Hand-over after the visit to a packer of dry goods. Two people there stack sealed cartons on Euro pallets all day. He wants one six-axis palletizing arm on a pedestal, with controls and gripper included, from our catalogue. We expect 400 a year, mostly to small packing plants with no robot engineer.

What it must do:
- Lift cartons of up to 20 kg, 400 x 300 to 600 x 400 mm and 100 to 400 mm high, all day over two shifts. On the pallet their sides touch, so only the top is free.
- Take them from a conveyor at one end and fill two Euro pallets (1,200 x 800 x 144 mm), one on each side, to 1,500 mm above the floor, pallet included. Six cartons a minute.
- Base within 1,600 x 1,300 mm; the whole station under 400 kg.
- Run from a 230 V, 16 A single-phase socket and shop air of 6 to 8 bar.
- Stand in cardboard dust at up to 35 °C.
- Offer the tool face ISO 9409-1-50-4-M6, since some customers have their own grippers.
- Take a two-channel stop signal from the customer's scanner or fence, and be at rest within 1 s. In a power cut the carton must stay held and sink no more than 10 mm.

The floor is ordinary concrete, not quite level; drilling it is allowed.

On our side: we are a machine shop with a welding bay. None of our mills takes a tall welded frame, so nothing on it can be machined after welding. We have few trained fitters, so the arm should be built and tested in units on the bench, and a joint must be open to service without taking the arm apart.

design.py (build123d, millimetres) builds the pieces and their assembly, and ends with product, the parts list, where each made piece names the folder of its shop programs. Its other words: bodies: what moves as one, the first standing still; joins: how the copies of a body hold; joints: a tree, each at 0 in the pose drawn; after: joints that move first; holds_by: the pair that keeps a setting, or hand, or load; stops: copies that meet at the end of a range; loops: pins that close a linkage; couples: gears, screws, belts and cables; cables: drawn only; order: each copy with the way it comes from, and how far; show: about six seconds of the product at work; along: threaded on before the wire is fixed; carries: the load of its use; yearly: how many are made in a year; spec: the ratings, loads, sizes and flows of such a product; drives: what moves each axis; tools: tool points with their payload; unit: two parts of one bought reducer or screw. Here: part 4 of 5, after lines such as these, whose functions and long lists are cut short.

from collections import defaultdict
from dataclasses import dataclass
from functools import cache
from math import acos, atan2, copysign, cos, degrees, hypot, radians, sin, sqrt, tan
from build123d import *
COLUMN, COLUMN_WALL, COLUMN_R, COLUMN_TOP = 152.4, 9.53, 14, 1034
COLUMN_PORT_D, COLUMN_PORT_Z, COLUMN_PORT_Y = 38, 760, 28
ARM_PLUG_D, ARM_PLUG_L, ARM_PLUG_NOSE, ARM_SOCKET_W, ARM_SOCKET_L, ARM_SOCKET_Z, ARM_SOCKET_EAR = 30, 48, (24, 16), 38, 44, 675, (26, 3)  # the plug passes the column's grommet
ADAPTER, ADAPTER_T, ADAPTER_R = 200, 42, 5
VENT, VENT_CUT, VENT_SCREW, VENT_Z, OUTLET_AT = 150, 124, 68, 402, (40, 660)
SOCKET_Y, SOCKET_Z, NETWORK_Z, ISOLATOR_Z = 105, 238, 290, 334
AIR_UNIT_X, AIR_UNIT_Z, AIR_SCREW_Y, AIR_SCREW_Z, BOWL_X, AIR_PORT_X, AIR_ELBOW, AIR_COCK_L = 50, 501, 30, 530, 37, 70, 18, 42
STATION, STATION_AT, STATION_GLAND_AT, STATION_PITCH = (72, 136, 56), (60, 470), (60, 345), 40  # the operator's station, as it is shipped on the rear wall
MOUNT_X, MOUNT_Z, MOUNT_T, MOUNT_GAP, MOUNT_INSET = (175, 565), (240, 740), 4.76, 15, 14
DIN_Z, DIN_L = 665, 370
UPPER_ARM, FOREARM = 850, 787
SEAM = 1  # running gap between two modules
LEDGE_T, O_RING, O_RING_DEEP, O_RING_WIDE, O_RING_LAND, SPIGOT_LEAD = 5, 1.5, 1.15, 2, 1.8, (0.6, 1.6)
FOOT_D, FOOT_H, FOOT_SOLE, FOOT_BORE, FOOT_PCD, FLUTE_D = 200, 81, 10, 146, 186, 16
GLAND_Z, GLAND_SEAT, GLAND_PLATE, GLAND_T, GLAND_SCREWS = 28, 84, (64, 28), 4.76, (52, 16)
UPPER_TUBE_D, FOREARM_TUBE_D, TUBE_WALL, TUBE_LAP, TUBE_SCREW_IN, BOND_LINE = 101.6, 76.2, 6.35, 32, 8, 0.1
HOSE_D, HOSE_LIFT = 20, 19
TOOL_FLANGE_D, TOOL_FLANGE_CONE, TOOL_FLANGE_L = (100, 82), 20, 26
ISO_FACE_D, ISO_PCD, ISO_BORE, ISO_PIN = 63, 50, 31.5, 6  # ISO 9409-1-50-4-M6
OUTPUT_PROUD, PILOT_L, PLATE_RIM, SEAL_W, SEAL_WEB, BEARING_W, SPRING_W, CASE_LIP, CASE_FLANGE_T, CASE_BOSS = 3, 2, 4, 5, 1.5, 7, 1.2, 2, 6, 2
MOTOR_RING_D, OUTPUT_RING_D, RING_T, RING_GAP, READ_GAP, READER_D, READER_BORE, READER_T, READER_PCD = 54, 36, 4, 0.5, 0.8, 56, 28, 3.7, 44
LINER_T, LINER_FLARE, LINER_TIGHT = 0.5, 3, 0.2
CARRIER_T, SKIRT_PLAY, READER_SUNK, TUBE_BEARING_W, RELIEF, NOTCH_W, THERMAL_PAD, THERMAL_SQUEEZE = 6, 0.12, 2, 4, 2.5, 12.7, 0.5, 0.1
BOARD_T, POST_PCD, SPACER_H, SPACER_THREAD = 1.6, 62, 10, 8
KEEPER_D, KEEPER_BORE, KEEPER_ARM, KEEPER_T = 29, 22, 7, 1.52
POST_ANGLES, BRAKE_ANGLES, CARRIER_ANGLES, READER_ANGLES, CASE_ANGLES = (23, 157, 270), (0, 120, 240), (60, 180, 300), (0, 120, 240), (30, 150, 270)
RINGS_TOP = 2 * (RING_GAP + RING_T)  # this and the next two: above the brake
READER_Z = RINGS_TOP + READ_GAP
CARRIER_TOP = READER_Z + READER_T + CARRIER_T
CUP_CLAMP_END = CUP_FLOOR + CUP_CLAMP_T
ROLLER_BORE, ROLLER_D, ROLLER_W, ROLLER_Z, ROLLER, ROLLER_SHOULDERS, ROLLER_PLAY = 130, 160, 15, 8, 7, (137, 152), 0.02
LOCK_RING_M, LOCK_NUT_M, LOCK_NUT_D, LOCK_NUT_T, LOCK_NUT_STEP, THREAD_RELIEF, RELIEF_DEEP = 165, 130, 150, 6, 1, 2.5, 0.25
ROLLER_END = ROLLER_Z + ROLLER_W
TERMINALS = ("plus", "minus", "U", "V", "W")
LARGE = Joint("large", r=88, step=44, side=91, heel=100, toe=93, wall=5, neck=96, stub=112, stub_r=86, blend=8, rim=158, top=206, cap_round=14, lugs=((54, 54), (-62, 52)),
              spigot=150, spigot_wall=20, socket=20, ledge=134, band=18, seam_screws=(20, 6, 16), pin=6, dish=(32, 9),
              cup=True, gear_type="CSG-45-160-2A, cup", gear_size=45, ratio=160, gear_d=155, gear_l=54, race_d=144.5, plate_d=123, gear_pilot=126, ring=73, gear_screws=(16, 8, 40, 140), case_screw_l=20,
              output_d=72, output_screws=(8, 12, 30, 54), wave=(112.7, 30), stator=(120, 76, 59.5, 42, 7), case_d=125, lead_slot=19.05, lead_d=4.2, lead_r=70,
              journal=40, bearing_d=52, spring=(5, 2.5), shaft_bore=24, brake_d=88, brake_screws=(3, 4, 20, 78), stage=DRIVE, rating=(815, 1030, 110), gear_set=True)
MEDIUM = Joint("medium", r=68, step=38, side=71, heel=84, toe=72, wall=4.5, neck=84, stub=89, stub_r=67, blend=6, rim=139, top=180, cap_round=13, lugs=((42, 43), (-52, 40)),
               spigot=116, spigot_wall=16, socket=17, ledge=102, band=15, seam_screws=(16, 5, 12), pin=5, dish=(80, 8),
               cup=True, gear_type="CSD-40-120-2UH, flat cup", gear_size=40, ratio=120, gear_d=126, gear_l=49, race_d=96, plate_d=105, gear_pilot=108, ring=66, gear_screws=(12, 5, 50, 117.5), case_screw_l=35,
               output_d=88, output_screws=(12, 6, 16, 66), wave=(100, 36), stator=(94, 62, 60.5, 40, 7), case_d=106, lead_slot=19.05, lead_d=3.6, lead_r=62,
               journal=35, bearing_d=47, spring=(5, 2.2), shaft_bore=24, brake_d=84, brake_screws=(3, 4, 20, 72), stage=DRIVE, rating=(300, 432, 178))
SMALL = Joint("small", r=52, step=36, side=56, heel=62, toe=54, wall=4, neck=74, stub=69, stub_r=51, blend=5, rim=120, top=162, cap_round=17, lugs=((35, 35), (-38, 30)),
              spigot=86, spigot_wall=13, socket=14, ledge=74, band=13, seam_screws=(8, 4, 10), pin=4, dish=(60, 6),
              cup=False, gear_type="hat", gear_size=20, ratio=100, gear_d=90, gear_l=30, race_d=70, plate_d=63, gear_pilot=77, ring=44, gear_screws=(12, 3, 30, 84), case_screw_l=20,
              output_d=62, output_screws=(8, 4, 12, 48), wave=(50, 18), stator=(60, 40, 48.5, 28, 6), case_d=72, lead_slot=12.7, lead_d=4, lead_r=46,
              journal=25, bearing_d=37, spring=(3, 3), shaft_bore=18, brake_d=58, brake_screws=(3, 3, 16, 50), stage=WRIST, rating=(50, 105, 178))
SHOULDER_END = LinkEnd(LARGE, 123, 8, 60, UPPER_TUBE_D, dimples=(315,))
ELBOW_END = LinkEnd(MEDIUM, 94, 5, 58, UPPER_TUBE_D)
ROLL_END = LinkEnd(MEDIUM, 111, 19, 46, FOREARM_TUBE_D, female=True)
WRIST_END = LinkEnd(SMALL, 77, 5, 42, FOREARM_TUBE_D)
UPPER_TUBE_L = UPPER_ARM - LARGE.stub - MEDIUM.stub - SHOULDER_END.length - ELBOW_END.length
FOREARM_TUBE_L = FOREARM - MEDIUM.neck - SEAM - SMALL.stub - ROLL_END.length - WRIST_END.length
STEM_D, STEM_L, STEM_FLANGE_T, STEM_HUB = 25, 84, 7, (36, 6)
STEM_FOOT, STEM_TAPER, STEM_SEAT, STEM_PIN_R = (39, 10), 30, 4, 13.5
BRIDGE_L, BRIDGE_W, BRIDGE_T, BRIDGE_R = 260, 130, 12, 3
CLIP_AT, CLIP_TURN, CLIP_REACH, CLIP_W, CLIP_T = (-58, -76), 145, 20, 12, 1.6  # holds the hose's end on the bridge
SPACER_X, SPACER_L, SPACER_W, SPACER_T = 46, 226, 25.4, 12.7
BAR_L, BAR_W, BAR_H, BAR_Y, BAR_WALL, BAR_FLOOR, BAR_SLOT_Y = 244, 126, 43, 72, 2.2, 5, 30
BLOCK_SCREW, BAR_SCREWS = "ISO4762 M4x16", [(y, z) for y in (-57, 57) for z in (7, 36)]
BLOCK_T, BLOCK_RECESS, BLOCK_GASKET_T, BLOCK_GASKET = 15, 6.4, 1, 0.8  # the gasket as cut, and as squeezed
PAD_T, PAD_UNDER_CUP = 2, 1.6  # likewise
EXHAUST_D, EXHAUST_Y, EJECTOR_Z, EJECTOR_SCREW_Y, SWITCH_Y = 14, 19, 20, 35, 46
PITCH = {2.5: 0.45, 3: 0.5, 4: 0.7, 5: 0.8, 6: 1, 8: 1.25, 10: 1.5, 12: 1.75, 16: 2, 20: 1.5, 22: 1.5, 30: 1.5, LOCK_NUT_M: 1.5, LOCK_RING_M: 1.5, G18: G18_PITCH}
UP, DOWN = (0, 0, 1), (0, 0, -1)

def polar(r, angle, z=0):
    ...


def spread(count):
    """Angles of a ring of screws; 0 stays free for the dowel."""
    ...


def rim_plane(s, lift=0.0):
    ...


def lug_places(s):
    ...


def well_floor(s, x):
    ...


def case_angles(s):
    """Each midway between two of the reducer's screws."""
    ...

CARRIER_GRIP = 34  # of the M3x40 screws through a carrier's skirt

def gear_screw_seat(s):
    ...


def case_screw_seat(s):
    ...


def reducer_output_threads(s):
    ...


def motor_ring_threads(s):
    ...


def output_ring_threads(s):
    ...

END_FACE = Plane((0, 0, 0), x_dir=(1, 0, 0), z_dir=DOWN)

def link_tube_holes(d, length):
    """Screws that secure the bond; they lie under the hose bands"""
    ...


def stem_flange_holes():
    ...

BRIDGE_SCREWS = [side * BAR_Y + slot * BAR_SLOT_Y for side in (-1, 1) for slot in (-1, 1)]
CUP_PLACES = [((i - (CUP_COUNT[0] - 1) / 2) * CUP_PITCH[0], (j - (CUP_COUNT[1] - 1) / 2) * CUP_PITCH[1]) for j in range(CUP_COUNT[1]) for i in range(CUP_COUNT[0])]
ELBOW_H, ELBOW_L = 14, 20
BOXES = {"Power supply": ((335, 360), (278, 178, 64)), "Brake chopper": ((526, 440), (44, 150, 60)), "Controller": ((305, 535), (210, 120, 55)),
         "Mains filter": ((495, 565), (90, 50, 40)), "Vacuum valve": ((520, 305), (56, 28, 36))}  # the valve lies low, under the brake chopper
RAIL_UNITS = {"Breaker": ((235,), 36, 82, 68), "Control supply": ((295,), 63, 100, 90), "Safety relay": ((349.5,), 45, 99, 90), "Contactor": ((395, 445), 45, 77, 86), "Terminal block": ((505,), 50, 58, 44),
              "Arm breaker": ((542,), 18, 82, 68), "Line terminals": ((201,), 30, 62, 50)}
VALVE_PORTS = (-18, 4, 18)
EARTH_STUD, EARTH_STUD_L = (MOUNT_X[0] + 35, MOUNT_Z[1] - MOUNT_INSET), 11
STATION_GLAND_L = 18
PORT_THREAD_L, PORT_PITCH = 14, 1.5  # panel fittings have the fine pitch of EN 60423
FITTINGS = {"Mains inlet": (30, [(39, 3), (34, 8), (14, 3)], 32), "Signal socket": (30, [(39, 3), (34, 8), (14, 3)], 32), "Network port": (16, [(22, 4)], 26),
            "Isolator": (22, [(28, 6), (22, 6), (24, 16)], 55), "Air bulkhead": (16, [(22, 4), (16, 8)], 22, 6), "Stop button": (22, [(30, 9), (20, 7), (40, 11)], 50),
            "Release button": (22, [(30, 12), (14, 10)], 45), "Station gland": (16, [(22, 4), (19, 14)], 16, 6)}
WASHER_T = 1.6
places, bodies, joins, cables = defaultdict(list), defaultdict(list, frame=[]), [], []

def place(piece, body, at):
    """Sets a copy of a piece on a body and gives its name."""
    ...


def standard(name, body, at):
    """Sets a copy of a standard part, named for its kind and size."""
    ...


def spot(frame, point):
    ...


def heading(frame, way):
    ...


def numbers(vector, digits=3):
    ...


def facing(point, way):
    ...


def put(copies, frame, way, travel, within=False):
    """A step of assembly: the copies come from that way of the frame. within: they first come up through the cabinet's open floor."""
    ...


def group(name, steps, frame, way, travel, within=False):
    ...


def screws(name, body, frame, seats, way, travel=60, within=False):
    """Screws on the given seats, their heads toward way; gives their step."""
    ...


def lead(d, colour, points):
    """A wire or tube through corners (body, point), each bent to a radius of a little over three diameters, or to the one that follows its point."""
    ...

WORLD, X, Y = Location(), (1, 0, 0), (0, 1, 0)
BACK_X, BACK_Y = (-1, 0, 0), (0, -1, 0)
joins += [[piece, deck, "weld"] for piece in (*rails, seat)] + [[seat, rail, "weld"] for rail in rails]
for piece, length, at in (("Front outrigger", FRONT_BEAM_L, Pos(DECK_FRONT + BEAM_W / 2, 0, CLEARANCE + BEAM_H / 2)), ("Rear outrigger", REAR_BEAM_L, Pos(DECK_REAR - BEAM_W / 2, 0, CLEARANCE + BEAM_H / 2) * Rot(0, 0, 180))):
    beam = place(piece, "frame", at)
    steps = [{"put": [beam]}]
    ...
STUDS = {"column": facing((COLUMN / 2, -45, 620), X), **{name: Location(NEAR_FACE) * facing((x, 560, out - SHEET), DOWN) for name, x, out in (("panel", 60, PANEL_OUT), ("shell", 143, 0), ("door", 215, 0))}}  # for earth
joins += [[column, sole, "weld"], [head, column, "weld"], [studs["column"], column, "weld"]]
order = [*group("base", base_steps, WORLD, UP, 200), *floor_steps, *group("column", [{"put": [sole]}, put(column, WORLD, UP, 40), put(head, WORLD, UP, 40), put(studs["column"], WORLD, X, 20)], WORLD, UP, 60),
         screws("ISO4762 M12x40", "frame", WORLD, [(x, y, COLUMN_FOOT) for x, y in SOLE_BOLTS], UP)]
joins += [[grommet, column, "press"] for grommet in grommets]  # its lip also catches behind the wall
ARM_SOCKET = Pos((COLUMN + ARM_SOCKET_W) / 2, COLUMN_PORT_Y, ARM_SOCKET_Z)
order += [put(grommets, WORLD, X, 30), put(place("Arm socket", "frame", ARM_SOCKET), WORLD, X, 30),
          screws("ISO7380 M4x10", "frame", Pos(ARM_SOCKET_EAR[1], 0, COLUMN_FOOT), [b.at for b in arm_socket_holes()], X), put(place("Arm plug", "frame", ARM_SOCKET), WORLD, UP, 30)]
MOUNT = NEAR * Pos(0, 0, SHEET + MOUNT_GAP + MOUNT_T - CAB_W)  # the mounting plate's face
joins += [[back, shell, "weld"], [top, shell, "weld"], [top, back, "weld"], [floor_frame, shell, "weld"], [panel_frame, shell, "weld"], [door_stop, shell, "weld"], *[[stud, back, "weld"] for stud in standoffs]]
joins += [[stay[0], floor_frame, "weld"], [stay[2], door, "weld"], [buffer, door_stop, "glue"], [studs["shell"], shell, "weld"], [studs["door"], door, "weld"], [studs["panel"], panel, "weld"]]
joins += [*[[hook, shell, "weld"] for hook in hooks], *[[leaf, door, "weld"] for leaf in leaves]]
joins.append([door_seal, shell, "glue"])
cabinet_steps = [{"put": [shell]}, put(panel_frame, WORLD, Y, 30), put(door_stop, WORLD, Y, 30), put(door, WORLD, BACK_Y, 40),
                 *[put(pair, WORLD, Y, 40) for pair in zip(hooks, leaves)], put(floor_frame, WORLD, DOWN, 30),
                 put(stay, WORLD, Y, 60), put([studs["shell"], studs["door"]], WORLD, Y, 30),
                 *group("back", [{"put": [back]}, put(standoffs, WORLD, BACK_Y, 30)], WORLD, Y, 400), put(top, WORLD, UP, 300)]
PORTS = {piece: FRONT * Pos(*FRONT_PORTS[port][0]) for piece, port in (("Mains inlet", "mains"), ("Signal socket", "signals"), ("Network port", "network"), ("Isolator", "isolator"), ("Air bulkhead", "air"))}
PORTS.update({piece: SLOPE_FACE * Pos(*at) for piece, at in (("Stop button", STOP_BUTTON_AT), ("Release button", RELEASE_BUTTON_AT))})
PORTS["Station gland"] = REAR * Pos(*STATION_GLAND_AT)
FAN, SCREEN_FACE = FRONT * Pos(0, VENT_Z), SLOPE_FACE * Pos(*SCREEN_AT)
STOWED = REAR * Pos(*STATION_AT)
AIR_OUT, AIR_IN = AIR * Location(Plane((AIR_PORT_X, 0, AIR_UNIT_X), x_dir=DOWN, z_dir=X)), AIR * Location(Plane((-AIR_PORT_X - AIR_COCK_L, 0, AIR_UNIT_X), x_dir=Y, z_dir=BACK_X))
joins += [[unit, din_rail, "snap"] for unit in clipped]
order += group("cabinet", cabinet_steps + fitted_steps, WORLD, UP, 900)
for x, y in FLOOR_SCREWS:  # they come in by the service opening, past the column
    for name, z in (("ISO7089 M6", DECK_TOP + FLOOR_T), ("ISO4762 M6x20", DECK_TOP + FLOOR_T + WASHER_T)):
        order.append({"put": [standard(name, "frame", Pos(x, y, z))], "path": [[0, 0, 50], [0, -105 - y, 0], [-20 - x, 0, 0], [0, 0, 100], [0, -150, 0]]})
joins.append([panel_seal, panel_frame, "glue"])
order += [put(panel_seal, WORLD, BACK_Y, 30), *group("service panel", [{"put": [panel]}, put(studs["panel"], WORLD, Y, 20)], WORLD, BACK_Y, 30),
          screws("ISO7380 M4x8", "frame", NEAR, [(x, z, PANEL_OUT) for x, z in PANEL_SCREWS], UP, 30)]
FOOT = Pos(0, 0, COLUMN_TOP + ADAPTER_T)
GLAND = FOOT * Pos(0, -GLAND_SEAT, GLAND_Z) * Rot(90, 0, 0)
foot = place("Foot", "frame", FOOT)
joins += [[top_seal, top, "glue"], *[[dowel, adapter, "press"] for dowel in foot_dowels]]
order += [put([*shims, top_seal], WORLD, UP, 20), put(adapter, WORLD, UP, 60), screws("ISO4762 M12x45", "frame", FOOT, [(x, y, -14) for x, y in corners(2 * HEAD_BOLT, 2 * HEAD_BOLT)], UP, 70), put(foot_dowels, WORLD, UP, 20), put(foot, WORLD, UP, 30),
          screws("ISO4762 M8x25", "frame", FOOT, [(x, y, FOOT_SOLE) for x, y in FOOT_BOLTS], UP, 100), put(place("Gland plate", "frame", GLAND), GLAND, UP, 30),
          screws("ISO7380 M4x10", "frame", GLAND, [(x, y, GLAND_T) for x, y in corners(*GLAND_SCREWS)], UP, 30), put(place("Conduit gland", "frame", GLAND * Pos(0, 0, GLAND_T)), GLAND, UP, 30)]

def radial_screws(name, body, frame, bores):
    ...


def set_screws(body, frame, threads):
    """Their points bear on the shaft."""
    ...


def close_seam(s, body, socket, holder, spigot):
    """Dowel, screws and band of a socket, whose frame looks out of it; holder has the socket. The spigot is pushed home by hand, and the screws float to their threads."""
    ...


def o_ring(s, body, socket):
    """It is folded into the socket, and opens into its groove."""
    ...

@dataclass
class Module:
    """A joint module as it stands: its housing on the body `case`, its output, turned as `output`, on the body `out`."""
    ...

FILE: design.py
def build_module(m):
    """Sets the module's pieces; gives the steps that build it aside."""
    s, g, at, size, rotor = m.s, m.s.stage, m.frame, m.s.name.title(), m.name + " rotor"
    part = lambda piece, body, z=0.0, frame=at: place(f"{size} {piece}", body, frame * Pos(0, 0, z))
    stage = lambda piece, body, z: place(f"{g.name.title()} {piece}", body, at * Pos(0, 0, s.brake_end + z))
    ring_of = lambda circle, z, angles: [polar(circle / 2, a, z) for a in angles]
    bolt_circle = lambda spec, z, angles=None: ring_of(spec[3], z, angles or spread(spec[0]))
    cap_screw = lambda spec: f"ISO4762 M{spec[1]}x{spec[2]}"
    m.housing, case, m.stator, spring = part("housing", m.case), part("motor case", m.case), part("stator", m.case), part("wave spring", m.case, s.front_bearing - SPRING_W)
    shaft, m.magnets, m.wave, disc, motor_ring = (part(piece, rotor) for piece in ("rotor shaft", "magnet rotor", "wave generator", "brake disc", "motor encoder ring"))
    front, rear = ([part("bearing inner ring", rotor, z), part("bearing outer ring", m.case, z)] for z in (s.front_bearing, s.rear_bearing))
    plate, seal, m.gear_case, brake = part("bearing plate", m.case), part("lip seal", m.case, s.plate_hub), part("rigid gear" if s.cup else "flexspline", m.case), part("brake", m.case)
    m.gear_output, tube = (part(piece, m.out, frame=m.output) for piece in ("flexspline" if s.cup else "rigid gear", "cable tube"))
    output_ring = part("output encoder ring", m.out)
    m.flange = place("Tool flange" if m.tool else f"{size} output flange", m.out, m.output)
    roof, top, keeper_z = READER_Z + READER_T, s.brake_end + CARRIER_TOP, s.board + BOARD_T + SPACER_H
    bell, tube_rings = stage("carrier", m.case, 0), [stage("tube bearing inner ring", m.out, roof), stage("tube bearing outer ring", m.case, roof)]
    joins.extend([[m.stator, case, "glue"], [m.magnets, shaft, "glue"], [m.wave, shaft, "press"], [disc, shaft, "press"], [front[0], shaft, "press"], [rear[0], shaft, "press"],
                  [seal, plate, "press"], [tube_rings[1], bell, "press"]])
    gear_seats = bolt_circle(s.gear_screws, gear_screw_seat(s))
    if s.gear_set:
        inner_seal, sleeve = stage("inner seal", rotor, s.wave_front - s.brake_end), place("Pilot sleeve", m.out, m.output)
        rollers = [place("Output bearing inner ring", m.out, m.output), place("Output bearing outer ring", m.case, at)]
        joins.extend([[inner_seal, m.wave, "press"], [sleeve, m.flange, "press"], [rollers[0], m.flange, "press"], [tube, sleeve, "glue"]])
        gear_steps = [*group(m.name + " wave generator", [{"put": [m.wave]}, put(inner_seal, at, DOWN, 15)], at, DOWN, 35), put(m.gear_case, at, DOWN, 50)]
        fasten_gear = put([place("Low head screw", m.case, at * facing(p, DOWN)) for p in gear_seats], at, DOWN, 80)
        flange_steps = [put(sleeve, at, UP, 50), put(rollers, at, UP, 40), put(place("Bearing lock nut", m.out, m.output), at, UP, 20), put(m.gear_output, at, UP, 50),
                        put(place("Cup clamp ring", m.out, m.output), at, UP, 60), screws(cap_screw(s.output_screws), m.out, m.output, bolt_circle(s.output_screws, CUP_CLAMP_END), UP, 80)]
        # The greased cup slides over the wave generator and into mesh while the rotor is turned slowly, with the brake fed
        fasten_output = put(place("Bearing lock ring", m.case, at), at, DOWN, 40)
    else:
        inner_seal = place(f"{g.name.title()} inner seal", m.out, at * Pos(0, 0, s.output_back) * Rot(180, 0, 0))
        joins.extend([[inner_seal, m.gear_output, "press"], [tube, m.flange, "glue"]])
        gear_steps = [put(m.wave, at, DOWN, 35), *group(m.name + " gear", [{"put": [m.gear_case, m.gear_output]}, put(inner_seal, at, UP, 40)], at, DOWN, 50)]
        fasten_gear = screws(cap_screw(s.gear_screws), m.case, at, gear_seats, DOWN, 80)
        flange_steps, fasten_output = [], screws(cap_screw(s.output_screws), m.out, m.output, bolt_circle(s.output_screws, s.web), DOWN, 50)
    # The cable tube slides in its bearing, so carrier, encoder rings, brake and output flange all come off once their screws are out
    # The brake's hub is pressed on the shaft by itself, before the rest of the brake follows
    rotor_steps = [{"put": [shaft]}, put(m.magnets, at, DOWN, 80), put(front, at, DOWN, 50)]
    cartridge = [{"put": [case]}, put(m.stator, at, DOWN, 60), *group(rotor, rotor_steps, at, DOWN, 100), put(rear, at, UP, 40),
                 *group(m.name + " bearing plate", [{"put": [plate]}, put(seal, at, DOWN, 15), put(spring, at, UP, 15)], at, DOWN, 55), *gear_steps,
                 screws(f"ISO4762 M3x{s.case_screw_l}", m.case, at, ring_of(s.gear_screws[3], case_screw_seat(s), case_angles(s)), DOWN, 70), put([brake, disc], at, UP, 40),
                 screws(cap_screw(s.brake_screws), m.case, at, bolt_circle(s.brake_screws, s.brake_end - s.brake_screws[1] - 2, BRAKE_ANGLES), UP, 40), put(motor_ring, at, UP, 15),
                 *set_screws(rotor, at, motor_ring_threads(s))]
    flange_steps = [{"put": [m.flange]}, *flange_steps, put(tube, at, UP, 70 if s.gear_set else 20)]
    if not m.tool:  # no lead passes the last joint
        liner = stage("tube liner", m.out, s.web - s.brake_end)
        joins.append([liner, tube, "press"])
        flange_steps.append(put(liner, at, DOWN, g.liner_l + 15))
    carrier_steps = [{"put": [bell]}, put(tube_rings, at, DOWN, 45), put(place("Encoder reader", m.case, at * Pos(0, 0, s.brake_end + READER_Z)), at, DOWN, 45),
                     screws("ISO4762 M3x6", m.case, at, ring_of(READER_PCD, top - 3.3, READER_ANGLES), UP, 20)]
    steps = [{"put": [m.housing]}, o_ring(s, m.case, m.stub), *group(m.name + " drive", cartridge, at, DOWN, 145), fasten_gear,
             *group(m.name + " output", flange_steps, at, DOWN, 165), fasten_output,
             put(output_ring, at, UP, 80), *set_screws(m.out, at, output_ring_threads(s)),
             *group(m.name + " carrier", carrier_steps, at, UP, 90), screws("ISO4762 M3x40", m.case, at, ring_of(g.screw_pcd, s.brake_end + g.foot + CARRIER_GRIP, CARRIER_ANGLES), UP, 90),
             put(stage("pad", m.case, CARRIER_TOP), at, UP, 70), put(stage("board", m.case, s.board - s.brake_end), at, UP, 70),
             put([place("Spacer", m.case, at * Pos(*p)) for p in ring_of(POST_PCD, s.board + BOARD_T, POST_ANGLES)], at, UP, 70),
             put(place("Cable keeper", m.case, at * Pos(0, 0, keeper_z)), at, UP, 50), screws("ISO4762 M3x6", m.case, at, ring_of(POST_PCD, keeper_z + KEEPER_T, POST_ANGLES), UP, 50)]
    m.closing = [put(place(f"{size} cap gasket", m.case, at * Location(rim_plane(s))), at, UP, 70), put(place("Base lid" if m.cover == "lid" else f"{size} cap", m.case, at), at, UP, 80),
                 screws("ISO4762 M3x10", m.case, at, [(x, y, well_floor(s, x)) for x, y in lug_places(s)], UP, 85)]
    return steps


def build_link(name, body, start, first, second, length):
    """A tube between two ends along the frame's z; gives its steps, its two ends, the tube and the tube's frame."""
    (piece_a, a), (piece_b, b) = first, second
    tube_at, far = start * Pos(0, 0, a.length), start * Pos(0, 0, a.length + length + b.length) * Rot(180, 0, 0)
    end_a, tube, end_b = place(piece_a, body, start), place(f"{name} tube", body, tube_at), place(piece_b, body, far)
    joins.extend([[end_a, tube, "glue"], [end_b, tube, "glue"]])
    steps = [{"put": [end_a]}, put(tube, start, UP, 50), put(end_b, start, UP, 50), *radial_screws("ISO10642 M4x12", body, tube_at, link_tube_holes(a.tube_d, length))]
    return steps + [o_ring(e.joint, body, at * Location(END_FACE)) for e, at in ((a, start), (b, far)) if e.female], end_a, end_b, tube, tube_at


def frame_at(origin, x, z):
    return Location(Plane(origin, x_dir=x, z_dir=z))


SHOULDER_Z = COLUMN_TOP + ADAPTER_T + FOOT_H + SEAM + LARGE.neck
ELBOW_Z = SHOULDER_Z + UPPER_ARM
UPPER_Y = -LARGE.stub - SEAM - LARGE.neck
FOREARM_Y = UPPER_Y + MEDIUM.neck + SEAM + MEDIUM.stub
TOOL_Y = FOREARM_Y - SMALL.neck - SEAM - SMALL.stub
FLANGE_Z = ELBOW_Z - SMALL.neck - TOOL_FLANGE_L
after = lambda m: m.stub * Pos(0, 0, SEAM)  # the output that goes into a module's stub

J1 = Module("base", LARGE, frame_at((0, 0, SHOULDER_Z - LARGE.neck), BACK_Y, UP), FOOT * Pos(0, 0, FOOT_H + SEAM), "shoulder", "frame", cover="lid")
J2 = Module("shoulder", LARGE, frame_at((0, UPPER_Y + LARGE.neck, SHOULDER_Z), UP, BACK_Y), after(J1), "upper arm", "shoulder")
J4 = Module("roll", MEDIUM, frame_at((-MEDIUM.neck, FOREARM_Y, ELBOW_Z), BACK_Y, X), frame_at((-MEDIUM.neck, FOREARM_Y, ELBOW_Z), Y, X), "elbow", "forearm")
J3 = Module("elbow", MEDIUM, frame_at((0, UPPER_Y + MEDIUM.neck, ELBOW_Z), DOWN, BACK_Y), after(J4), "upper arm", "elbow")
J6 = Module("tool", SMALL, frame_at((-FOREARM, TOOL_Y, ELBOW_Z - SMALL.neck), Y, UP), Pos(-FOREARM, TOOL_Y, ELBOW_Z - SMALL.neck) * Rot(0, 0, 180), "wrist", "tool", tool=True)
J5 = Module("pitch", SMALL, frame_at((-FOREARM, FOREARM_Y - SMALL.neck, ELBOW_Z), X, Y), after(J6), "forearm", "wrist")
MODULES = (J1, J2, J3, J4, J5, J6)
built = {m.name: build_module(m) for m in MODULES}
upper_steps, shoulder_end, elbow_end, upper_tube, UPPER_TUBE = build_link("Upper arm", "upper arm", J2.stub, ("Shoulder end", SHOULDER_END), ("Elbow end", ELBOW_END), UPPER_TUBE_L)
fore_steps, wrist_end, roll_end, forearm_tube, FOREARM_TUBE = build_link("Forearm", "forearm", J5.stub, ("Wrist end", WRIST_END), ("Roll end", ROLL_END), FOREARM_TUBE_L)
mount = lambda m, way: group(m.name + " joint", built[m.name], WORLD, way, 60)
order += [o_ring(LARGE, "frame", J1.socket), *mount(J1, UP), *close_seam(LARGE, "frame", J1.socket, foot, J1.flange), *mount(J2, BACK_Y), *close_seam(LARGE, "shoulder", J1.stub, J1.housing, J2.flange),
          *group("upper arm link", upper_steps, WORLD, UP, 60), *close_seam(LARGE, "upper arm", J2.stub, J2.housing, shoulder_end), *mount(J3, UP), *close_seam(MEDIUM, "upper arm", J3.stub, J3.housing, elbow_end),
          *mount(J4, Y), *close_seam(MEDIUM, "elbow", J4.stub, J4.housing, J3.flange), *group("forearm link", fore_steps, WORLD, BACK_X, 60), *close_seam(MEDIUM, "forearm", J4.socket, roll_end, J4.flange),
          *mount(J5, BACK_X), *close_seam(SMALL, "forearm", J5.stub, J5.housing, wrist_end), *mount(J6, BACK_Y), *close_seam(SMALL, "wrist", J6.stub, J6.housing, J5.flange), *[step for m in MODULES for step in m.closing]]

# The hose bands lie over the tubes' seams
HOLDERS = {}
for link, body, tube, at, length, d, side in (("Upper arm", "upper arm", upper_tube, UPPER_TUBE, UPPER_TUBE_L, UPPER_TUBE_D, X), ("Forearm", "forearm", forearm_tube, FOREARM_TUBE, FOREARM_TUBE_L, FOREARM_TUBE_D, UP)):
    for z in (TUBE_SCREW_IN - 1, length - TUBE_SCREW_IN + 1):
        band_at = frame_at(spot(at, (0, 0, z)), side, heading(at, UP))
        parts = [place(f"{link} {piece}", body, band_at) for piece in ("band liner", "hose band", "hose holder")]
        HOLDERS.setdefault(body, []).append(spot(band_at, (d / 2 + HOSE_LIFT, 0, 0)))
        joins.append([parts[0], tube, "clamp"])
        order += [{"put": parts[:2], "in_place": "opened"}, put(parts[2], band_at, X, 30)]

# ---------------------------------------------------------------- gripper
TOOL = Pos(-FOREARM, TOOL_Y, FLANGE_Z)
BRIDGE = TOOL * Pos(0, 0, STEM_SEAT - STEM_L - BRIDGE_T)
CLIP = BRIDGE * Pos(*CLIP_AT, BRIDGE_T) * Rot(0, 0, CLIP_TURN)
stem, bridge = place("Stem", "tool", TOOL), place("Bridge plate", "tool", BRIDGE)
flange_pin = standard("ISO2338 6x12", "tool", TOOL * Pos(ISO_PCD / 2, 0, -6))
stem_pins = [standard("ISO2338 6x14", "tool", TOOL * Pos(side * STEM_PIN_R, 0, -STEM_L - 7)) for side in (-1, 1)]
joins += [[pin, stem, "press"] for pin in (flange_pin, *stem_pins)]
order += [*group("stem", [{"put": [stem]}, put(flange_pin, WORLD, UP, 20), put(stem_pins, WORLD, DOWN, 20)], WORLD, DOWN, 30), screws("ISO4762 M6x16", "tool", TOOL, [(*b.at[:2], -STEM_FLANGE_T) for b in stem_flange_holes()[:4]], DOWN, 100)]
gripper_steps, ELBOWS, SWITCHES = [], [], []
for side in (-1, 1):
    at = BRIDGE * Pos(0, side * BAR_Y, -SPACER_T - BAR_H)
    bar, pad = place("Vacuum bar", "tool", at), place("Bar pad", "tool", at * Pos(0, 0, -PAD_T))
    steps = [{"put": [bar]}, put(pad, at, DOWN, 20), put([place("Suction cup", "tool", at * Pos(x, y, -PAD_UNDER_CUP)) for x, y in CUP_PLACES], at, DOWN, 20),
             *[put([place("Slot nut", "tool", at * Pos(end * SPACER_X, slot * BAR_SLOT_Y, BAR_H)) for slot in (-1, 1)], at, (end, 0, 0), 100) for end in (-1, 1)]]
    for end, piece in ((-1, "Inlet block"), (1, "Blind block")):
        face = at * frame_at((end * BAR_L / 2, 0, 0), (0, end, 0), (end, 0, 0))
        seat = face * Pos(0, 0, BLOCK_GASKET)
        steps.append(put(place("End gasket", "tool", face), face, UP, 20))
        end_copy = place(piece, "tool", seat)
        if end < 0:
            ELBOWS.append(seat * frame_at((0, BAR_H, BLOCK_T / 2), DOWN, Y) * Rot(0, 0, 35 if side < 0 else -65))  # turned toward the hose
            SWITCHES.append(seat * facing((SWITCH_Y, BAR_H, BLOCK_T / 2), Y))
            steps += group(f"ejector {len(ELBOWS)}", [{"put": [end_copy]}, put(place("Ejector", "tool", seat), seat, DOWN, 20), screws("ISO4762 M4x10", "tool", seat, [(x, EJECTOR_Z, -4) for x in (-EJECTOR_SCREW_Y, EJECTOR_SCREW_Y)], DOWN, 100),
                                                      put([place("Push-in elbow", "tool", ELBOWS[-1]), place("Vacuum switch", "tool", SWITCHES[-1])], WORLD, UP, 20)], seat, UP, 100)
        else:
            steps.append(put(end_copy, seat, UP, 20))
        steps.append(screws(BLOCK_SCREW, "tool", seat, [(x, y, BLOCK_T - BLOCK_RECESS) for x, y in BAR_SCREWS], UP, 30))
    gripper_steps += group(f"bar {len(ELBOWS)}", steps, WORLD, DOWN, 60)
gripper_steps = [{"put": [bridge]}, put([place("Spacer rail", "tool", BRIDGE * Pos(x, 0, -SPACER_T)) for x in (-SPACER_X, SPACER_X)], WORLD, DOWN, 20), *gripper_steps,
                 screws("ISO4762 M5x30", "tool", BRIDGE, [(x, y, BRIDGE_T) for x in (-SPACER_X, SPACER_X) for y in BRIDGE_SCREWS], UP, 40),
                 put(place("Hose clip", "tool", CLIP), WORLD, UP, 20), screws("ISO4762 M5x10", "tool", CLIP, [(0, 0, CLIP_T)], UP, 40)]
order += [*group("gripper", gripper_steps, WORLD, DOWN, 30), put(standard("ISO7089 M8", "tool", BRIDGE * Pos(0, 0, -WASHER_T)), WORLD, DOWN, 140), screws("ISO4762 M8x25", "tool", BRIDGE, [(0, 0, -WASHER_T)], DOWN, 140)]


# ================================================================ wires and air
# Supply rails
#   230 V AC, 16 A: inlet - isolator - breaker - filter - 48 V supply and 24 V supply. Earth runs from the inlet to the stud on the mounting plate,
#     and from there to filter, supplies, column and cabinet shell; door and service panel have straps to the shell.
#   48 V DC for the motors, 21 A mean and 62 A peak (3 kW supply): through both contactors in series and an electronic 32 A breaker, whose soft start charges the boards' cans, to the terminal block, where the brake chopper hangs;
#     then through the arm's keyed plug on the column, and up on PTFE cores of 6 mm2 to the shoulder and 4 mm2 beyond, which bear 55 and 40 A. In the arm they end in insulated ring lugs, which pass the hollow shafts.
#     The lugs of the cores in and out lie on one screw, so no board carries the next one's current. The minus screw is a size larger than the plus screw, so the two can't be swapped.
#   48 V DC from ahead of the contactors, fused at 2 A in the line terminals, for three lines of the arm's signal cable. They return by the minus core, which is never switched.
#   The cable's other cores are the CAN pair, which has a suppressor at each board's sockets; its screen is earthed in the cabinet alone and meets no board's ground, so it carries no current.
#     LOGIC, 0.2 A, always on: microcontrollers and encoders, which keep their count through a stop;
#     GATE, 0.15 A, through two contacts of the safety relay: the only source of the gate drivers;
#     BRAKE, 1 A, through two more: the only source of the brakes' coils.
#   24 V DC, 5 A: controller, touch panel, safety relay, contactor coils, fan, valve and vacuum switches.
# In each joint the board feeds the motor, reads its winding's thermistor and both encoder rings, and switches the brake's low side. Rated and peak phase currents, rms:
#   large 42 and 53 A on three 6 mm2 cores, medium 27 and 38 A on three of 4 mm2, both by lugs on 85 A terminals, behind a 40 A fuse in the board's supply; small 5 and 10 A in one lead, behind a 15 A fuse.
# The two channels of both stop buttons, and those of an area scanner or guard on the signal socket, go to the safety relay. It tells the controller to brake, and 0.5 s later, whatever the controller does, it opens BRAKE.
#   The brakes close in 35 ms, while the motors still hold; 0.1 s after BRAKE it opens GATE and both contactors. It watches the contactors' mirror contacts, and waits for the reset button.
# The only reset button, the start button and the second stop button are on the operator's station. Where the robot is set up, it is unscrewed from the rear wall and fixed outside the guard, on its 5 m lead.
# While the release key is held, it feeds BRAKE alone, with the drives dead: the joint chosen on the touch panel then opens its brake in short pulses, and can be pushed by hand.
# The controller switches the latching vacuum valve, which stays open when power fails and so keeps the grip while the shop's air lasts, and reads the vacuum switches, whose leads join in the hose.
# The arm's leads are tied on each keeper. From there they run loose through a PTFE liner with a bell mouth, and on through the column, the forearm or a twist loop in the next housing.
#   That leaves them free over 660 mm at the base, 420 at the shoulder, 370 at the elbow, 880 at the roll and 270 at the pitch. They are tied with the joint in the middle of its palletizing stroke, which twists them by 300 degrees a metre at most.
# Pairs are drawn as one lead each; plugs, lugs, the bus terminator in the last board's free socket and the ties that bundle the cabinet's leads are left out
CORES = (("red", "plus", 1), ("black", "minus", 0), ("yellow", "bus", -1))  # and their places side by side
BUS_D, ARM_CORE_D, SMALL_LEAD_D, LUG_T, SOCKET_H, OVER_KEEPER = 4, 3.6, 2.4, 2, 8, 19
LANE, TREFOIL_R = 4.6, 2.6  # between them where they lie flat, and from the axis in a hollow shaft
LOOP_OFF, LOOP_H, LOOP_INSET = 8, 32, 15  # a twist loop's distance from the motor case, its height, and its distance from the stub's wall


def on_board(m, x, y, z):
    return (m.case, spot(m.frame, (x, y, m.s.board + BOARD_T + z)))


def from_socket(m, name, d):
    """The corners of a lead as it leaves its lug (flat) or its plug (upright, then over), and the height at which it runs on."""
    x, y, top, _ = m.s.stage.sockets[name]
    level = top if name in TERMINALS else top + 3.15 * d
    return [on_board(m, x, y, z) for z in sorted({min(top, SOCKET_H), level})], level


def over_edge(m, name, d):
    """From a socket over the board's edge, and down past the carrier's plate."""
    g, (points, level) = m.s.stage, from_socket(m, name, d)
    x, y, _ = polar(m.s.lead_r, g.sockets[name][3])
    return [*points, on_board(m, x, y, level), (m.case, spot(m.frame, (x, y, m.s.brake_end + RINGS_TOP)))]


def shaft_way(m, name, lane, middle):
    """From a board over the keeper and through the liner to its bell mouth. The cores lie in a loosely laid trefoil; middle: the side on which the middle one comes out."""
    s, side = m.s, heading(m.frame.inverse(), middle)
    first = 120 * lane - 60
    lay = (degrees(atan2(side.Y, side.X)) + 240) % 360 - 180
    if name == "bus":
        start, level = from_socket(m, "shaft bus", BUS_D)
    else:
        u, v, top, _ = s.stage.sockets[name]
        start, level = [on_board(m, u, v, top + LUG_T)], OVER_KEEPER
    in_liner = [(m.case if k < 3 else m.out, spot(m.frame, polar(TREFOIL_R, first + lay * k / 5, s.board + (s.web - s.board) * k / 5))) for k in range(6)]
    return [*start, on_board(m, *polar(TREFOIL_R, first, level)), *in_liner]


def stub_way(m, name, lane, d):
    """From a board down beside the motor to the stub's axis."""
    return [*over_edge(m, "stub bus" if name == "bus" else name, d), (m.case, spot(m.frame, (m.s.case_d / 2 + LOOP_OFF, lane * LANE, m.s.neck)))]


def looped_way(inner, outer, name, lane, d, side):
    """From one board through its hollow shaft into the next module's stub, and there in a C-shaped twist loop, which lies to the given side, up to that module's board."""
    s, through = outer.s, shaft_way(inner, name, lane, heading(outer.frame, (0, -side, 0)))
    _, y, z = spot(outer.frame.inverse(), through[-1][1]) - Vector(0, 0, s.neck)
    x, wide, high = s.case_d / 2 + LOOP_OFF + side * y, side * (s.stub_r - s.wall - LOOP_INSET - z), s.neck + LOOP_H - 2 * z
    *to_board, rise = over_edge(outer, "stub bus" if name == "bus" else name, d)
    u, v, _ = spot(outer.frame.inverse(), rise[1])
    return through + [(outer.case, spot(outer.frame, p)) for p in ((x, y, s.neck + z), (x, wide, s.neck + z), (x, wide, high), (u, v, high))] + to_board[::-1]


def own_leads(m):
    s, g = m.s, m.s.stage
    gap, turns = s.lead_d + 0.3, s.stator[0] / 2 - 2.5
    motor = [(name, "blue", s.lead_d, k * gap) for k, name in enumerate("UVW", -1)] if "U" in g.sockets else [("motor", "blue", s.lead_d, -1)]
    for name, colour, d, x in (*motor, ("winding", "grey", 2, motor[-1][3] + s.lead_d / 2 + 1.3)):  # out through the motor case's slot
        y, z, knee = sqrt(turns ** 2 - x ** 2), s.stator_end - 2.5, max(turns + 13, s.lead_r)
        lead(d, colour, over_edge(m, name, d) + [(m.case, spot(m.frame, p)) for p in ((x, knee, z + (knee - y) / 3), (x, y, z))])
    for name, colour, r, z in (("brake", "white", s.brake_d / 2, -5), ("encoder", "grey", READER_D / 2, READER_Z + 0.4)):  # out through the carrier's notch
        lead(SMALL_LEAD_D, colour, over_edge(m, name, SMALL_LEAD_D)[:-1] + [(m.case, spot(m.frame, polar(v, g.sockets[name][3], s.brake_end + z - sag))) for v, sag in ((s.lead_r, 1.5), (r, 0))])


def unit_point(piece, u, v, number=0):
    """A terminal on the upper (v = 1) or lower (v = -1) face of a unit on the mounting plate, u across it; and the way out of it."""
    if piece in BOXES:
        (x, z), (w, h, d) = BOXES[piece]
    else:
        xs, w, h, d = RAIL_UNITS[piece]
        x, z = xs[number], DIN_Z
    return spot(MOUNT, (x + u, z + v * h / 2, d / 2)), Vector(0, 0, v)


def port_point(piece, u=0.0, v=0.0):
    """A terminal on the back of a fitting in the cabinet's wall, and the way out of it."""
    return spot(PORTS[piece], (u, v, -FITTINGS[piece][2])), heading(PORTS[piece], DOWN)


def loom(d, colour, start, end, lane, via=()):
    """A lead in the cabinet between two terminals (point, way out); it runs in front of the units, lane from the mounting plate."""
    y, stand = MOUNT.position.Y - lane, 3.15 * d + 1
    leave = lambda point, way: [point, point + way * stand] + [Vector(point.X, y, point.Z) + way * stand] * (abs(way.Z) == 1)
    first, last = leave(*start) + [Vector(p) for p in via], leave(*end)[::-1]
    a, b = first[-1], last[0]
    square = [Vector(b.X, y, a.Z)] if abs(a.Y - y) < 1 and abs(b.Y - y) < 1 and min(abs(a.X - b.X), abs(a.Z - b.Z)) > 2 * stand else []
    lead(d, colour, [("frame", p) for p in (*first, *square, *last)])


def pair(d, colours, start, end, lane, via=lambda k: ()):
    """The two cores of a circuit; start, end and via are functions of the core's side, -1 or 1."""
    for colour, k in zip(colours, (-1, 1)):
        loom(d, colour, start(k), end(k), lane + k * (d / 2 + 0.3), via(k))


def at_unit(piece, u, v, number=0, pitch=8):
    return lambda k: unit_point(piece, u + k * pitch / 2, v, number)


def past_column(start, lane, x=COLUMN / 2 + 45):
    """From a terminal on the front wall along the column's side, and across to a lane."""
    return [(x, start[0].Y, start[0].Z), (x, MOUNT.position.Y - lane, start[0].Z)]


# In the cabinet
MAINS, DC, MAINS_D, POWER_D, SIGNAL_D = ("brown", "blue"), ("red", "black"), 3.4, 4.2, 2.4
inlet, switched = (lambda k: port_point("Mains inlet", 0, 5 * k)), (lambda k: port_point("Isolator", 0, 3 + 2.5 * k))

pair(MAINS_D, MAINS, inlet, lambda k: (port_point("Isolator", 2.5 * k, -5)[0], Vector(X)), 100, lambda k: [(-125 + 2.5 * k, SOCKET_Y, SOCKET_Z + 5 * k), (-125 + 2.5 * k, 0, ISOLATOR_Z - 45), (-125 + 2.5 * k, -SOCKET_Y + 28, ISOLATOR_Z - 5)])
pair(MAINS_D, MAINS, switched, at_unit("Breaker", 0, 1, pitch=18), 102, lambda k: past_column(switched(k), 102 + 2 * k))
pair(MAINS_D, MAINS, at_unit("Breaker", 0, -1, pitch=18), at_unit("Mains filter", -25, 1), 102)
pair(MAINS_D, MAINS, at_unit("Mains filter", -36, -1), at_unit("Power supply", 100, 1), 102)
pair(MAINS_D, MAINS, at_unit("Mains filter", -18, -1), at_unit("Control supply", -12, -1), 110)
earth = spot(MOUNT, (*EARTH_STUD, EARTH_STUD_L)), heading(MOUNT, UP)
for start, via in ((port_point("Mains inlet", 6), lambda p: [(COLUMN / 2 + 30, p.Y, p.Z), (COLUMN / 2 + 30, p.Y, EARTH_STUD[1])]), (unit_point("Power supply", -125, 1), lambda p: [(MOUNT_X[0] + 5, 58, p.Z + 12), (MOUNT_X[0] + 5, 58, EARTH_STUD[1]), (EARTH_STUD[0], 58, EARTH_STUD[1])])):
    loom(MAINS_D, "green", start, earth, 96, via(start[0]) + [(EARTH_STUD[0], start[0].Y, EARTH_STUD[1])] * (start[1].X > 0.5))
for start, lane in ((unit_point("Control supply", 0, -1), 112), (unit_point("Mains filter", 20, 1), 116)):
    y, z = MOUNT.position.Y - lane, start[0].Z + start[1].Z * 12
    loom(MAINS_D, "green", start, earth, lane, [(EARTH_STUD[0], y, z), (EARTH_STUD[0], y, EARTH_STUD[1])])
stud_tip = lambda name, out=0: spot(STUDS[name], (0, 0, EARTH_STUD_L + out))
for name, y in (("column", -45), ("shell", -120)):
    tip = stud_tip(name)
    turn = [Vector(EARTH_STUD[0] - 60, y, EARTH_STUD[1]), Vector(EARTH_STUD[0] - 60, y, tip.Z)] if name == "column" else [Vector(tip.X, y, EARTH_STUD[1]), Vector(tip.X, y, tip.Z)]
    lead(MAINS_D, "green", [("frame", p) for p in (earth[0], Vector(EARTH_STUD[0], y, EARTH_STUD[1]), *turn, tip)])
for name, body in (("door", "door"), ("panel", "frame")):  # each strap hangs in a loop
    loop = lambda stud: [stud_tip(stud), stud_tip(stud, 25), stud_tip(stud, 25) - Vector(0, 0, 90)]
    lead(MAINS_D, "green", [("frame", p) for p in loop("shell")] + [(body, p) for p in loop(name)[::-1]])
for colour, start, end in (("red", unit_point("Power supply", 70, 1), unit_point("Contactor", 10, -1)), ("red", unit_point("Contactor", 10, 1), unit_point("Contactor", 10, 1, 1)),
                           ("red", unit_point("Contactor", 10, -1, 1), unit_point("Arm breaker", 0, -1)), ("red", unit_point("Arm breaker", 0, 1), unit_point("Terminal block", 9, 1)),
                           ("black", unit_point("Power supply", 130, 1), unit_point("Terminal block", 0, -1))):
    loom(POWER_D, colour, start, end, 118)
pair(MAINS_D, DC, at_unit("Terminal block", 15, -1), at_unit("Brake chopper", -14, 1), 126)
pair(SIGNAL_D, DC, at_unit("Control supply", -20, 1, pitch=5), at_unit("Controller", -95, 1, pitch=5), 134)
pair(SIGNAL_D, DC, at_unit("Control supply", 22, 1, pitch=5), at_unit("Safety relay", -6, 1, pitch=4), 134)
for number in (0, 1):
    pair(SIGNAL_D, DC, at_unit("Safety relay", -6 + 8 * number, -1, pitch=4), at_unit("Contactor", -12, -1, number, 5), 134 + 6 * number)
    loom(SIGNAL_D, "grey", unit_point("Contactor", -12, 1, number), unit_point("Safety relay", -1.5, 1), 140 + 6 * number)
loom(SIGNAL_D, "grey", unit_point("Safety relay", 9, -1), unit_point("Controller", 10, 1), 146)
pair(SIGNAL_D, DC, at_unit("Power supply", 40, 1, pitch=5), at_unit("Line terminals", -9, -1, pitch=5), 122)
loom(BUS_D, "yellow", unit_point("Line terminals", 2, -1), unit_point("Safety relay", -18, -1), 154)  # the feed to its contacts, and GATE and BRAKE back
loom(SIGNAL_D, "yellow", unit_point("Line terminals", 10, -1), unit_point("Controller", -40, 1), 148)
pair(SIGNAL_D, ("white", "white"), lambda k: port_point("Release button", 3 * k), at_unit("Safety relay", 18, 1, pitch=3), 118)
for end, lane, d in ((unit_point("Safety relay", -12, -1), 214, BUS_D), (unit_point("Controller", 50, -1), 220, SIGNAL_D)):  # from the station: stop and reset, and start
    gland = port_point("Station gland")
    loom(d, "grey", gland, end, lane, [(MOUNT_X[1] + 2 * d, MOUNT.position.Y - lane, gland[0].Z)])
guard = port_point("Signal socket", 0, 6)
loom(BUS_D, "yellow", guard, unit_point("Safety relay", 18, -1), 174, past_column(guard, 174, 155))
fan = lambda k: (spot(FAN, (55 + 2 * k, 55, -52)), Vector(X))
pair(SIGNAL_D, DC, fan, at_unit("Control supply", -6, 1, pitch=5), 146, lambda k: [(-125, fan(k)[0].Y, VENT_Z + 55), (-125, -SOCKET_Y + 2 * k, VENT_Z + 55), (130 + 2 * k, -SOCKET_Y + 2 * k, VENT_Z + 55), (130 + 2 * k, MOUNT.position.Y - 146 + 1.5 * k, VENT_Z + 55)])
screen = lambda u: (spot(SCREEN_FACE, (-30, u, -32)), heading(SCREEN_FACE, DOWN))
pair(SIGNAL_D, DC, lambda k: screen(2.5 * k), at_unit("Control supply", 8, 1, pitch=5), 152)
loom(4, "grey", screen(-30), unit_point("Controller", 90, 1), 160)
for channel in (-1, 1):
    pair(SIGNAL_D, ("white", "white"), lambda k: port_point("Stop button", 3 * k, 3 * channel), at_unit("Safety relay", 4.5 + 3 * channel, 1, pitch=3), 104 + 3 * channel)
for piece, u, lane in (("Signal socket", -60, 160), ("Network port", -75, 168)):
    loom(4, "grey", port_point(piece), unit_point("Controller", u, -1), lane, past_column(port_point(piece), lane, 145))
pair(SIGNAL_D, DC, at_unit("Controller", 80, -1, pitch=5), at_unit("Vacuum valve", 20, 1, pitch=5), 134)

# The station's lead, as it is shipped: in a hank that hangs over the station
STATION_LEAD_D, HANK_R, HANK_TURNS, HANK_PITCH = 6, 112, 7, 6.5
HANK = STOWED * Pos(0, STATION[1] / 2 + 8 - HANK_R)
HANK_CORNER = HANK_R / cos(radians(15))
hank_start, *hank, hank_end = [spot(HANK, polar(HANK_CORNER, 345 + 30 * k, HANK_PITCH * (k / 12 + 0.8))) for k in range(12 * HANK_TURNS - 3)]
from_wall, from_station = [spot(PORTS["Station gland"], (0, 0, z)) for z in (STATION_GLAND_L, 48)], [spot(STOWED, (0, -STATION[1] / 2 - y, STATION[2] / 2)) for y in (STATION_GLAND_L, 38)]
lead(STATION_LEAD_D, "grey", [*[("frame", p) for p in (*from_wall, hank_start)], *[("frame", p, HANK_R) for p in hank], *[("frame", p) for p in (hank_end, *from_station[::-1])]])

# Air: from the air unit through the wall to the valve; two tubes and the switches' lead go on up the column into the hose
AIR_D, TUBE_D = 8, 6
lead(AIR_D, "black", [("frame", spot(AIR_OUT, (24, 0, AIR_ELBOW))), ("frame", spot(PORTS["Air bulkhead"], (0, 0, 12)))])
loom(AIR_D, "blue", port_point("Air bulkhead"), unit_point("Vacuum valve", VALVE_PORTS[0], -1), 180, past_column(port_point("Air bulkhead"), 180, 165))
for d, colour, (start, way), lane, (u, v) in ((TUBE_D, "black", unit_point("Vacuum valve", VALVE_PORTS[1], -1), 190, (-3.3, -1.5)), (TUBE_D, "black", unit_point("Vacuum valve", VALVE_PORTS[2], -1), 198, (3.3, -1.5)),
                                              (4, "grey", unit_point("Controller", -20, -1), 206, (0, 3.5))):
    y, low, z, mouth = MOUNT.position.Y - lane, start.Z - 3.15 * d - 1, COLUMN_PORT_Z + v, spot(GLAND, (u, v, GLAND_T + 8))
    lead(d, colour, [("frame", Vector(p)) for p in (start, (start.X, start.Y, low), (start.X, y, low), (start.X, y, z), (140, u - COLUMN_PORT_Y, z), (u, u - COLUMN_PORT_Y, z), (u, -COLUMN_PORT_Y - v, mouth.Z), mouth)])

# In the arm
for m in MODULES:
    own_leads(m)
for (colour, name, lane), (start, way) in zip(CORES, (unit_point("Terminal block", -12, 1), unit_point("Terminal block", 0, 1), unit_point("Line terminals", -8, 1))):
    d = BUS_D if name == "bus" else POWER_D
    core, y, z = (name, lane, d), COLUMN_PORT_Y + lane * LANE, COLUMN_PORT_Z
    under, over, bow = spot(ARM_SOCKET, (0, lane * LANE, -ARM_SOCKET_L)), spot(ARM_SOCKET, (0, lane * LANE, ARM_PLUG_L)), 7 * POWER_D
    lead(d, colour, [("frame", Vector(p)) for p in (start, (start.X, start.Y, z + lane * LANE), (under.X + 2 * bow, y, z + lane * LANE), (under.X + bow, y, z + lane * LANE), (under.X + bow, y, under.Z - bow), (under.X, y, under.Z - bow), under)])
    climb = [over, (over.X, y, z), (lane * LANE, y, z), (lane * LANE, 0, COLUMN_TOP - 60)]
    lead(d, colour, [("frame", Vector(p)) for p in climb] + shaft_way(J1, name, lane, BACK_Y)[::-1])
    lead(d, colour, looped_way(J2, J1, *core, 1))
    d = BUS_D if name == "bus" else ARM_CORE_D
    core = (name, lane, d)
    half_turn = [spot(UPPER_TUBE, polar(lane * LANE, 45 * k - 90, UPPER_TUBE_L * k / 4)) for k in range(5)]
    lead(d, colour, stub_way(J2, *core) + [("upper arm", p) for p in half_turn] + stub_way(J3, *core)[::-1])
    lead(d, colour, looped_way(J3, J4, *core, 1))
    lead(d, colour, shaft_way(J4, name, lane, heading(J5.frame, DOWN)) + stub_way(J5, *core)[::-1])
    lead(d, colour, looped_way(J5, J6, *core, -1))

# The hose from the foot to the gripper, with its loops at shoulder, elbow and wrist; it holds two air tubes and the switches' lead
IN_CLIP, HOSE_WAY = spot(CLIP, (0, -CLIP_REACH, HOSE_D / 2 + CLIP_T + 0.3)), heading(CLIP, X)
HOSE = [("frame", spot(GLAND, (0, 0, GLAND_T + 6))), ("frame", spot(GLAND, (0, 0, GLAND_T + 28))),
        *[("frame", Vector(p)) for p in ((-2, -160, 1092), (6, -200, 1058), (60, -245, 1042), (142, -258, 1044))],
        *[("upper arm", Vector(p)) for p in ((208, -257, 1073), (251, -252, 1138), (248, -245, 1210), (220, -235, 1287), (174, -225, 1356), (120, -216, 1418))],
        *[("upper arm", p) for p in (HOLDERS["upper arm"][0], Vector(62, -200, 1700), HOLDERS["upper arm"][1])],
        *[("upper arm", Vector(p)) for p in ((90, -205, 1978), (129, -198, 2042), (163, -190, 2107), (179, -180, 2174), (172, -168, 2232))],
        *[("forearm", Vector(p)) for p in ((125, -150, 2286), (56, -120, 2304), (-18, -86, 2269), (-99, -50, 2204))],
        *[("forearm", p) for p in (HOLDERS["forearm"][1], Vector(-420, -4, 2146), HOLDERS["forearm"][0])],
        *[("wrist", Vector(p)) for p in ((-750, -52, 2174), (-820, -95, 2178), (-866, -150, 2171), (-877, -210, 2148), (-855, -255, 2114), (-823, -278, 2071), (-797, -282, 2026))],
        *[("tool", p) for p in (Vector(-791, -268, 1980), IN_CLIP - HOSE_WAY * 7, IN_CLIP + HOSE_WAY * 14)]]
STRAIGHT = {0: BACK_Y, 1: BACK_Y, 12: UP, 14: UP, 24: BACK_X, 26: BACK_X, len(HOSE) - 2: HOSE_WAY}  # in the gland, the holders and the clip
cables.append({"d": HOSE_D, "finish": "black rubber", "through": [[body, numbers(p, 1), numbers(STRAIGHT.get(k) or (HOSE[min(k + 1, len(HOSE) - 1)][1] - HOSE[k - 1][1]).normalized())] for k, (body, p) in enumerate(HOSE)]})
HOSE_END, HOSE_SIDE = HOSE[-1][1], heading(CLIP, BACK_Y)
for elbow, switch, k in zip(ELBOWS, SWITCHES, (-1, 1)):
    start, mouth, way = HOSE_END + HOSE_SIDE * 3.2 * k - Vector(0, 0, 2), spot(elbow, (ELBOW_L, 0, ELBOW_H)), heading(elbow, X)
    lead(TUBE_D, "black", [("tool", p) for p in (start - HOSE_WAY * 5, start + HOSE_WAY * 14, mouth + way * 12, mouth)])
    start, head_of, way = HOSE_END + HOSE_SIDE * 2.1 * k + Vector(0, 0, 3.5), spot(switch, (0, 0, 11)), Vector(polar(1, -50 * k))
    lead(4, "black", [("tool", p) for p in (start - HOSE_WAY * 5, start + HOSE_WAY * 16, head_of + way * 18, head_of + way * 5.5)])


# ================================================================ pieces
WHITE = "#f2f2f0 paint"
BASE_STEEL, WHITE_SHEET, CASTING = ("mild steel S235", "#1b1b1c paint"), ("steel DC01", WHITE), ("aluminium A356", WHITE)  # the castings are heat-treated to T6 before they are machined
BLACK_ABS, GASKET, BAND = ("ABS", "#0c0c0c plastic"), ("rubber NBR", "black rubber"), ("silicone", "#e9e9e7 plastic")
FLANGE, BLACK_7075, BRIGHT, BLUE = ("steel C45", "blackened steel"), ("aluminium 7075-T6", "#161616 anodised"), ("aluminium 6061-T6", "aluminium"), ("aluminium 6061-T6", "#089ade anodised")
SHAFT, CABLE_TUBE = ("alloy steel 42CrMo4", "steel"), ("stainless steel 304", "stainless steel")
THERMAL = ("silicone", "#8c96a0 plastic")
LOCK_RING_THREAD, LOCK_NUT_THREAD = (LOCK_RING_M, (0, 0, 0), (0, 0, ROLLER_Z)), (LOCK_NUT_M, (0, 0, ROLLER_END), (0, 0, ROLLER_END + LOCK_NUT_T))


def made(folder, material, finish, **more):
    return {"folder": folder, "material": material, "finish": finish, **more}


def bought(name, finish, material, grams, threads=(), **more):
    return {"bought": name, "finish": finish, "material": material, "grams": grams, **({"threads": list(threads)} if threads else {}), **more}


def thread(male, m, start, end, pitch=None):
    return {"male": male, "d": m, "pitch": pitch or PITCH[m], "from": numbers(start), "to": numbers(end)}


def listed(bores):
    return [thread(False, b.d, b.at, Vector(b.at) + Vector(b.way) * b.thread) for b in bores]


def drive_parts(s, motor, brake, bearing, grams):
    """What is bought for a joint of one size. grams: the reducer's case, its output, wave generator, stator, magnets, brake, its disc, bearing."""
    size, (case, output) = s.name.title(), ("rigid gear", "flexspline") if s.cup else ("flexspline", "rigid gear")
    gear = f"strain wave reducer, {s.gear_type} type size {s.gear_size}, {s.ratio}:1, {s.gear_d}x{s.gear_l + OUTPUT_PROUD}, hollow, {'component set' if s.gear_set else 'with sealed crossed roller bearing'}"
    motor, brake = f"frameless servo motor {s.stator[0]} mm with thermistor, 48 V {motor}", f"power-off disc brake 48 V {brake}"
    bearing, ring = f"ball bearing {bearing}-2Z {s.journal}x{s.bearing_d}x{BEARING_W}", "magnetic encoder ring {} mm on a hub tapped for two set screws, bore {}"
    return {
        f"{size} {case}": bought(gear, "steel", "steel", grams[0]),
        f"{size} {output}": bought(gear, "steel", "steel", grams[1], () if s.gear_set else listed(reducer_output_threads(s))),
        f"{size} wave generator": bought(gear, "steel", "steel", grams[2]),
        f"{size} stator": bought(motor, "copper", "steel", grams[3]),
        f"{size} magnet rotor": bought(motor, "blackened steel", "steel", grams[4]),
        f"{size} brake": bought(brake, "blackened steel", "steel", grams[5]),
        f"{size} brake disc": bought(brake, "steel", "steel", grams[6]),
        f"{size} bearing inner ring": bought(bearing, "steel", "steel", round(grams[7] * 0.35)),
        f"{size} bearing outer ring": bought(bearing, "steel", "steel", round(grams[7] * 0.65)),
        f"{size} wave spring": bought(f"wave spring washer for {s.bearing_d} mm bearing, {s.spring[0]} waves, free height {s.spring[1]}", "steel", "spring steel", round(s.bearing_d / 50, 1), flexible=True),
        f"{size} lip seal": bought(f"radial shaft seal {s.journal}x{s.bearing_d}x{SEAL_W}", "black rubber", "rubber NBR", 6),
        f"{size} motor encoder ring": bought(ring.format(MOTOR_RING_D, s.ring_seat), "#4a3b30 plastic", "steel", 60, listed(motor_ring_threads(s))),
        f"{size} output encoder ring": bought(ring.format(OUTPUT_RING_D, s.tube[2]), "#4a3b30 plastic", "steel", 26, listed(output_ring_threads(s))),
        f"{size} pull dowel": bought(f"dowel pin with inside thread, DIN 7979 D {s.pin}x{2 * s.pin + 4}", "steel", "steel", round(s.pin ** 3 / 70, 1)),
        f"{size} O-ring": bought(f"O-ring {s.spigot}x{O_RING}", "black rubber", "rubber NBR", 1),
    }


def stage_parts(g):
    name, bearing = g.name.title(), f"ball bearing {g.bearing[0]}-2Z {g.tube[2]}x{g.bearing[1]}x{TUBE_BEARING_W}"
    return {
        f"{name} tube bearing inner ring": bought(bearing, "steel", "steel", 2),
        f"{name} tube bearing outer ring": bought(bearing, "steel", "steel", 3),
        f"{name} inner seal": bought(f"radial shaft seal {g.nose[0]}x{g.nose[1]}x{SEAL_W}", "black rubber", "rubber NBR", 4),
        f"{name} tube liner": bought(f"PTFE sleeving {g.tube[1]}x{LINER_T}, {g.liner_l} long, one end flared", "white plastic", "PTFE", round(g.tube[1] * g.liner_l / 300), flexible=True),
    }


def hose_clamp(link, d):
    name = f"rubber-lined hose clamp {d:.0f} mm with conduit holder"
    return {f"{link} band liner": bought(name, "black rubber", "rubber EPDM", 12), f"{link} hose band": bought(name, "stainless steel", "stainless steel 304", 22, flexible=True), f"{link} hose holder": bought(name, "black plastic", "PA6", 12)}


def fitting(piece, name, finish, grams):
    m = FITTINGS[piece][0]
    return {piece: bought(name, finish, "brass" if "air" in name else "PA6", grams, [thread(True, m, (0, 0, 0), (0, 0, -PORT_THREAD_L), PORT_PITCH)])}


AIR_UNIT = "air filter-regulator and lubricator G3/8, 0.05 to 0.85 MPa, with shut-off cock, gauge, bracket and elbows"  # set to 0.65 MPa; the lubricator is left dry
OUTPUT_BEARING = f"crossed roller bearing 13015 UU {ROLLER_BORE}x{ROLLER_D}x{ROLLER_W}, one-piece rings, preloaded, sealed"
STAY = "weld-on door stay with slotted rail"
OPERATOR_STATION = "control station with two-channel emergency stop button, reset button, start button and M4 inserts"
ARM_CONNECTOR = "keyed push-lock circular connector 60 V, 2 x 50 A and 6 x 5 A, with surface-mounted socket"
ISOLATOR, STOP_BUTTON = "rotary isolator switch, two-pole, 250 V 20 A", "emergency stop button 22 mm, two break contacts"
pieces = {
    "Deck": made("deck", *BASE_STEEL),
    "Deck rail": made("deck_rail", *BASE_STEEL),
    "Seat plate": made("seat_plate", *BASE_STEEL),
    "Front outrigger": made("front_outrigger", *BASE_STEEL),
    "Rear outrigger": made("rear_outrigger", *BASE_STEEL),
    "Outrigger cap": made("outrigger_cap", *BASE_STEEL),
    "Foot bush": made("foot_bush", *BASE_STEEL),
    "Floor bracket": made("floor_bracket", *BASE_STEEL),
    "Column sole": made("column_sole", *BASE_STEEL),
    "Column": made("column", *BASE_STEEL),
    "Column head": made("column_head", *BASE_STEEL),
    "Adapter plate": made("adapter_plate", "mild steel S235", "blackened steel"),
    "Front shell": made("front_shell", *WHITE_SHEET),
    "Back shell": made("back_shell", *WHITE_SHEET),
    "Cabinet top": made("cabinet_top", *WHITE_SHEET),
    "Floor frame": made("floor_frame", "mild steel S235", WHITE),
    "Panel frame": made("panel_frame", "mild steel S235", WHITE),
    "Service panel": made("service_panel", *WHITE_SHEET),
    "Door": made("door", *WHITE_SHEET),
    "Door stop": made("door_stop", "mild steel S235", WHITE),
    "Mounting plate": made("mounting_plate", "mild steel S235", "zinc steel"),
    "Foot": made("foot", "aluminium 6061-T6", WHITE),
    "Gland plate": made("gland_plate", "aluminium 5052-H32", WHITE),
    "Base lid": made("base_lid", "ABS", "#f2f2f0 plastic"),
    "Large housing": made("large_housing", *CASTING, threads=[thread(False, *LOCK_RING_THREAD)]),
    "Large cap": made("large_cap", *BLACK_ABS),
    "Large cap gasket": made("large_gasket", *GASKET),
    "Large band": made("large_band", *BAND),
    "Large output flange": made("large_flange", *FLANGE, threads=[thread(True, *LOCK_NUT_THREAD)]),
    "Large cable tube": made("large_cable_tube", *CABLE_TUBE),
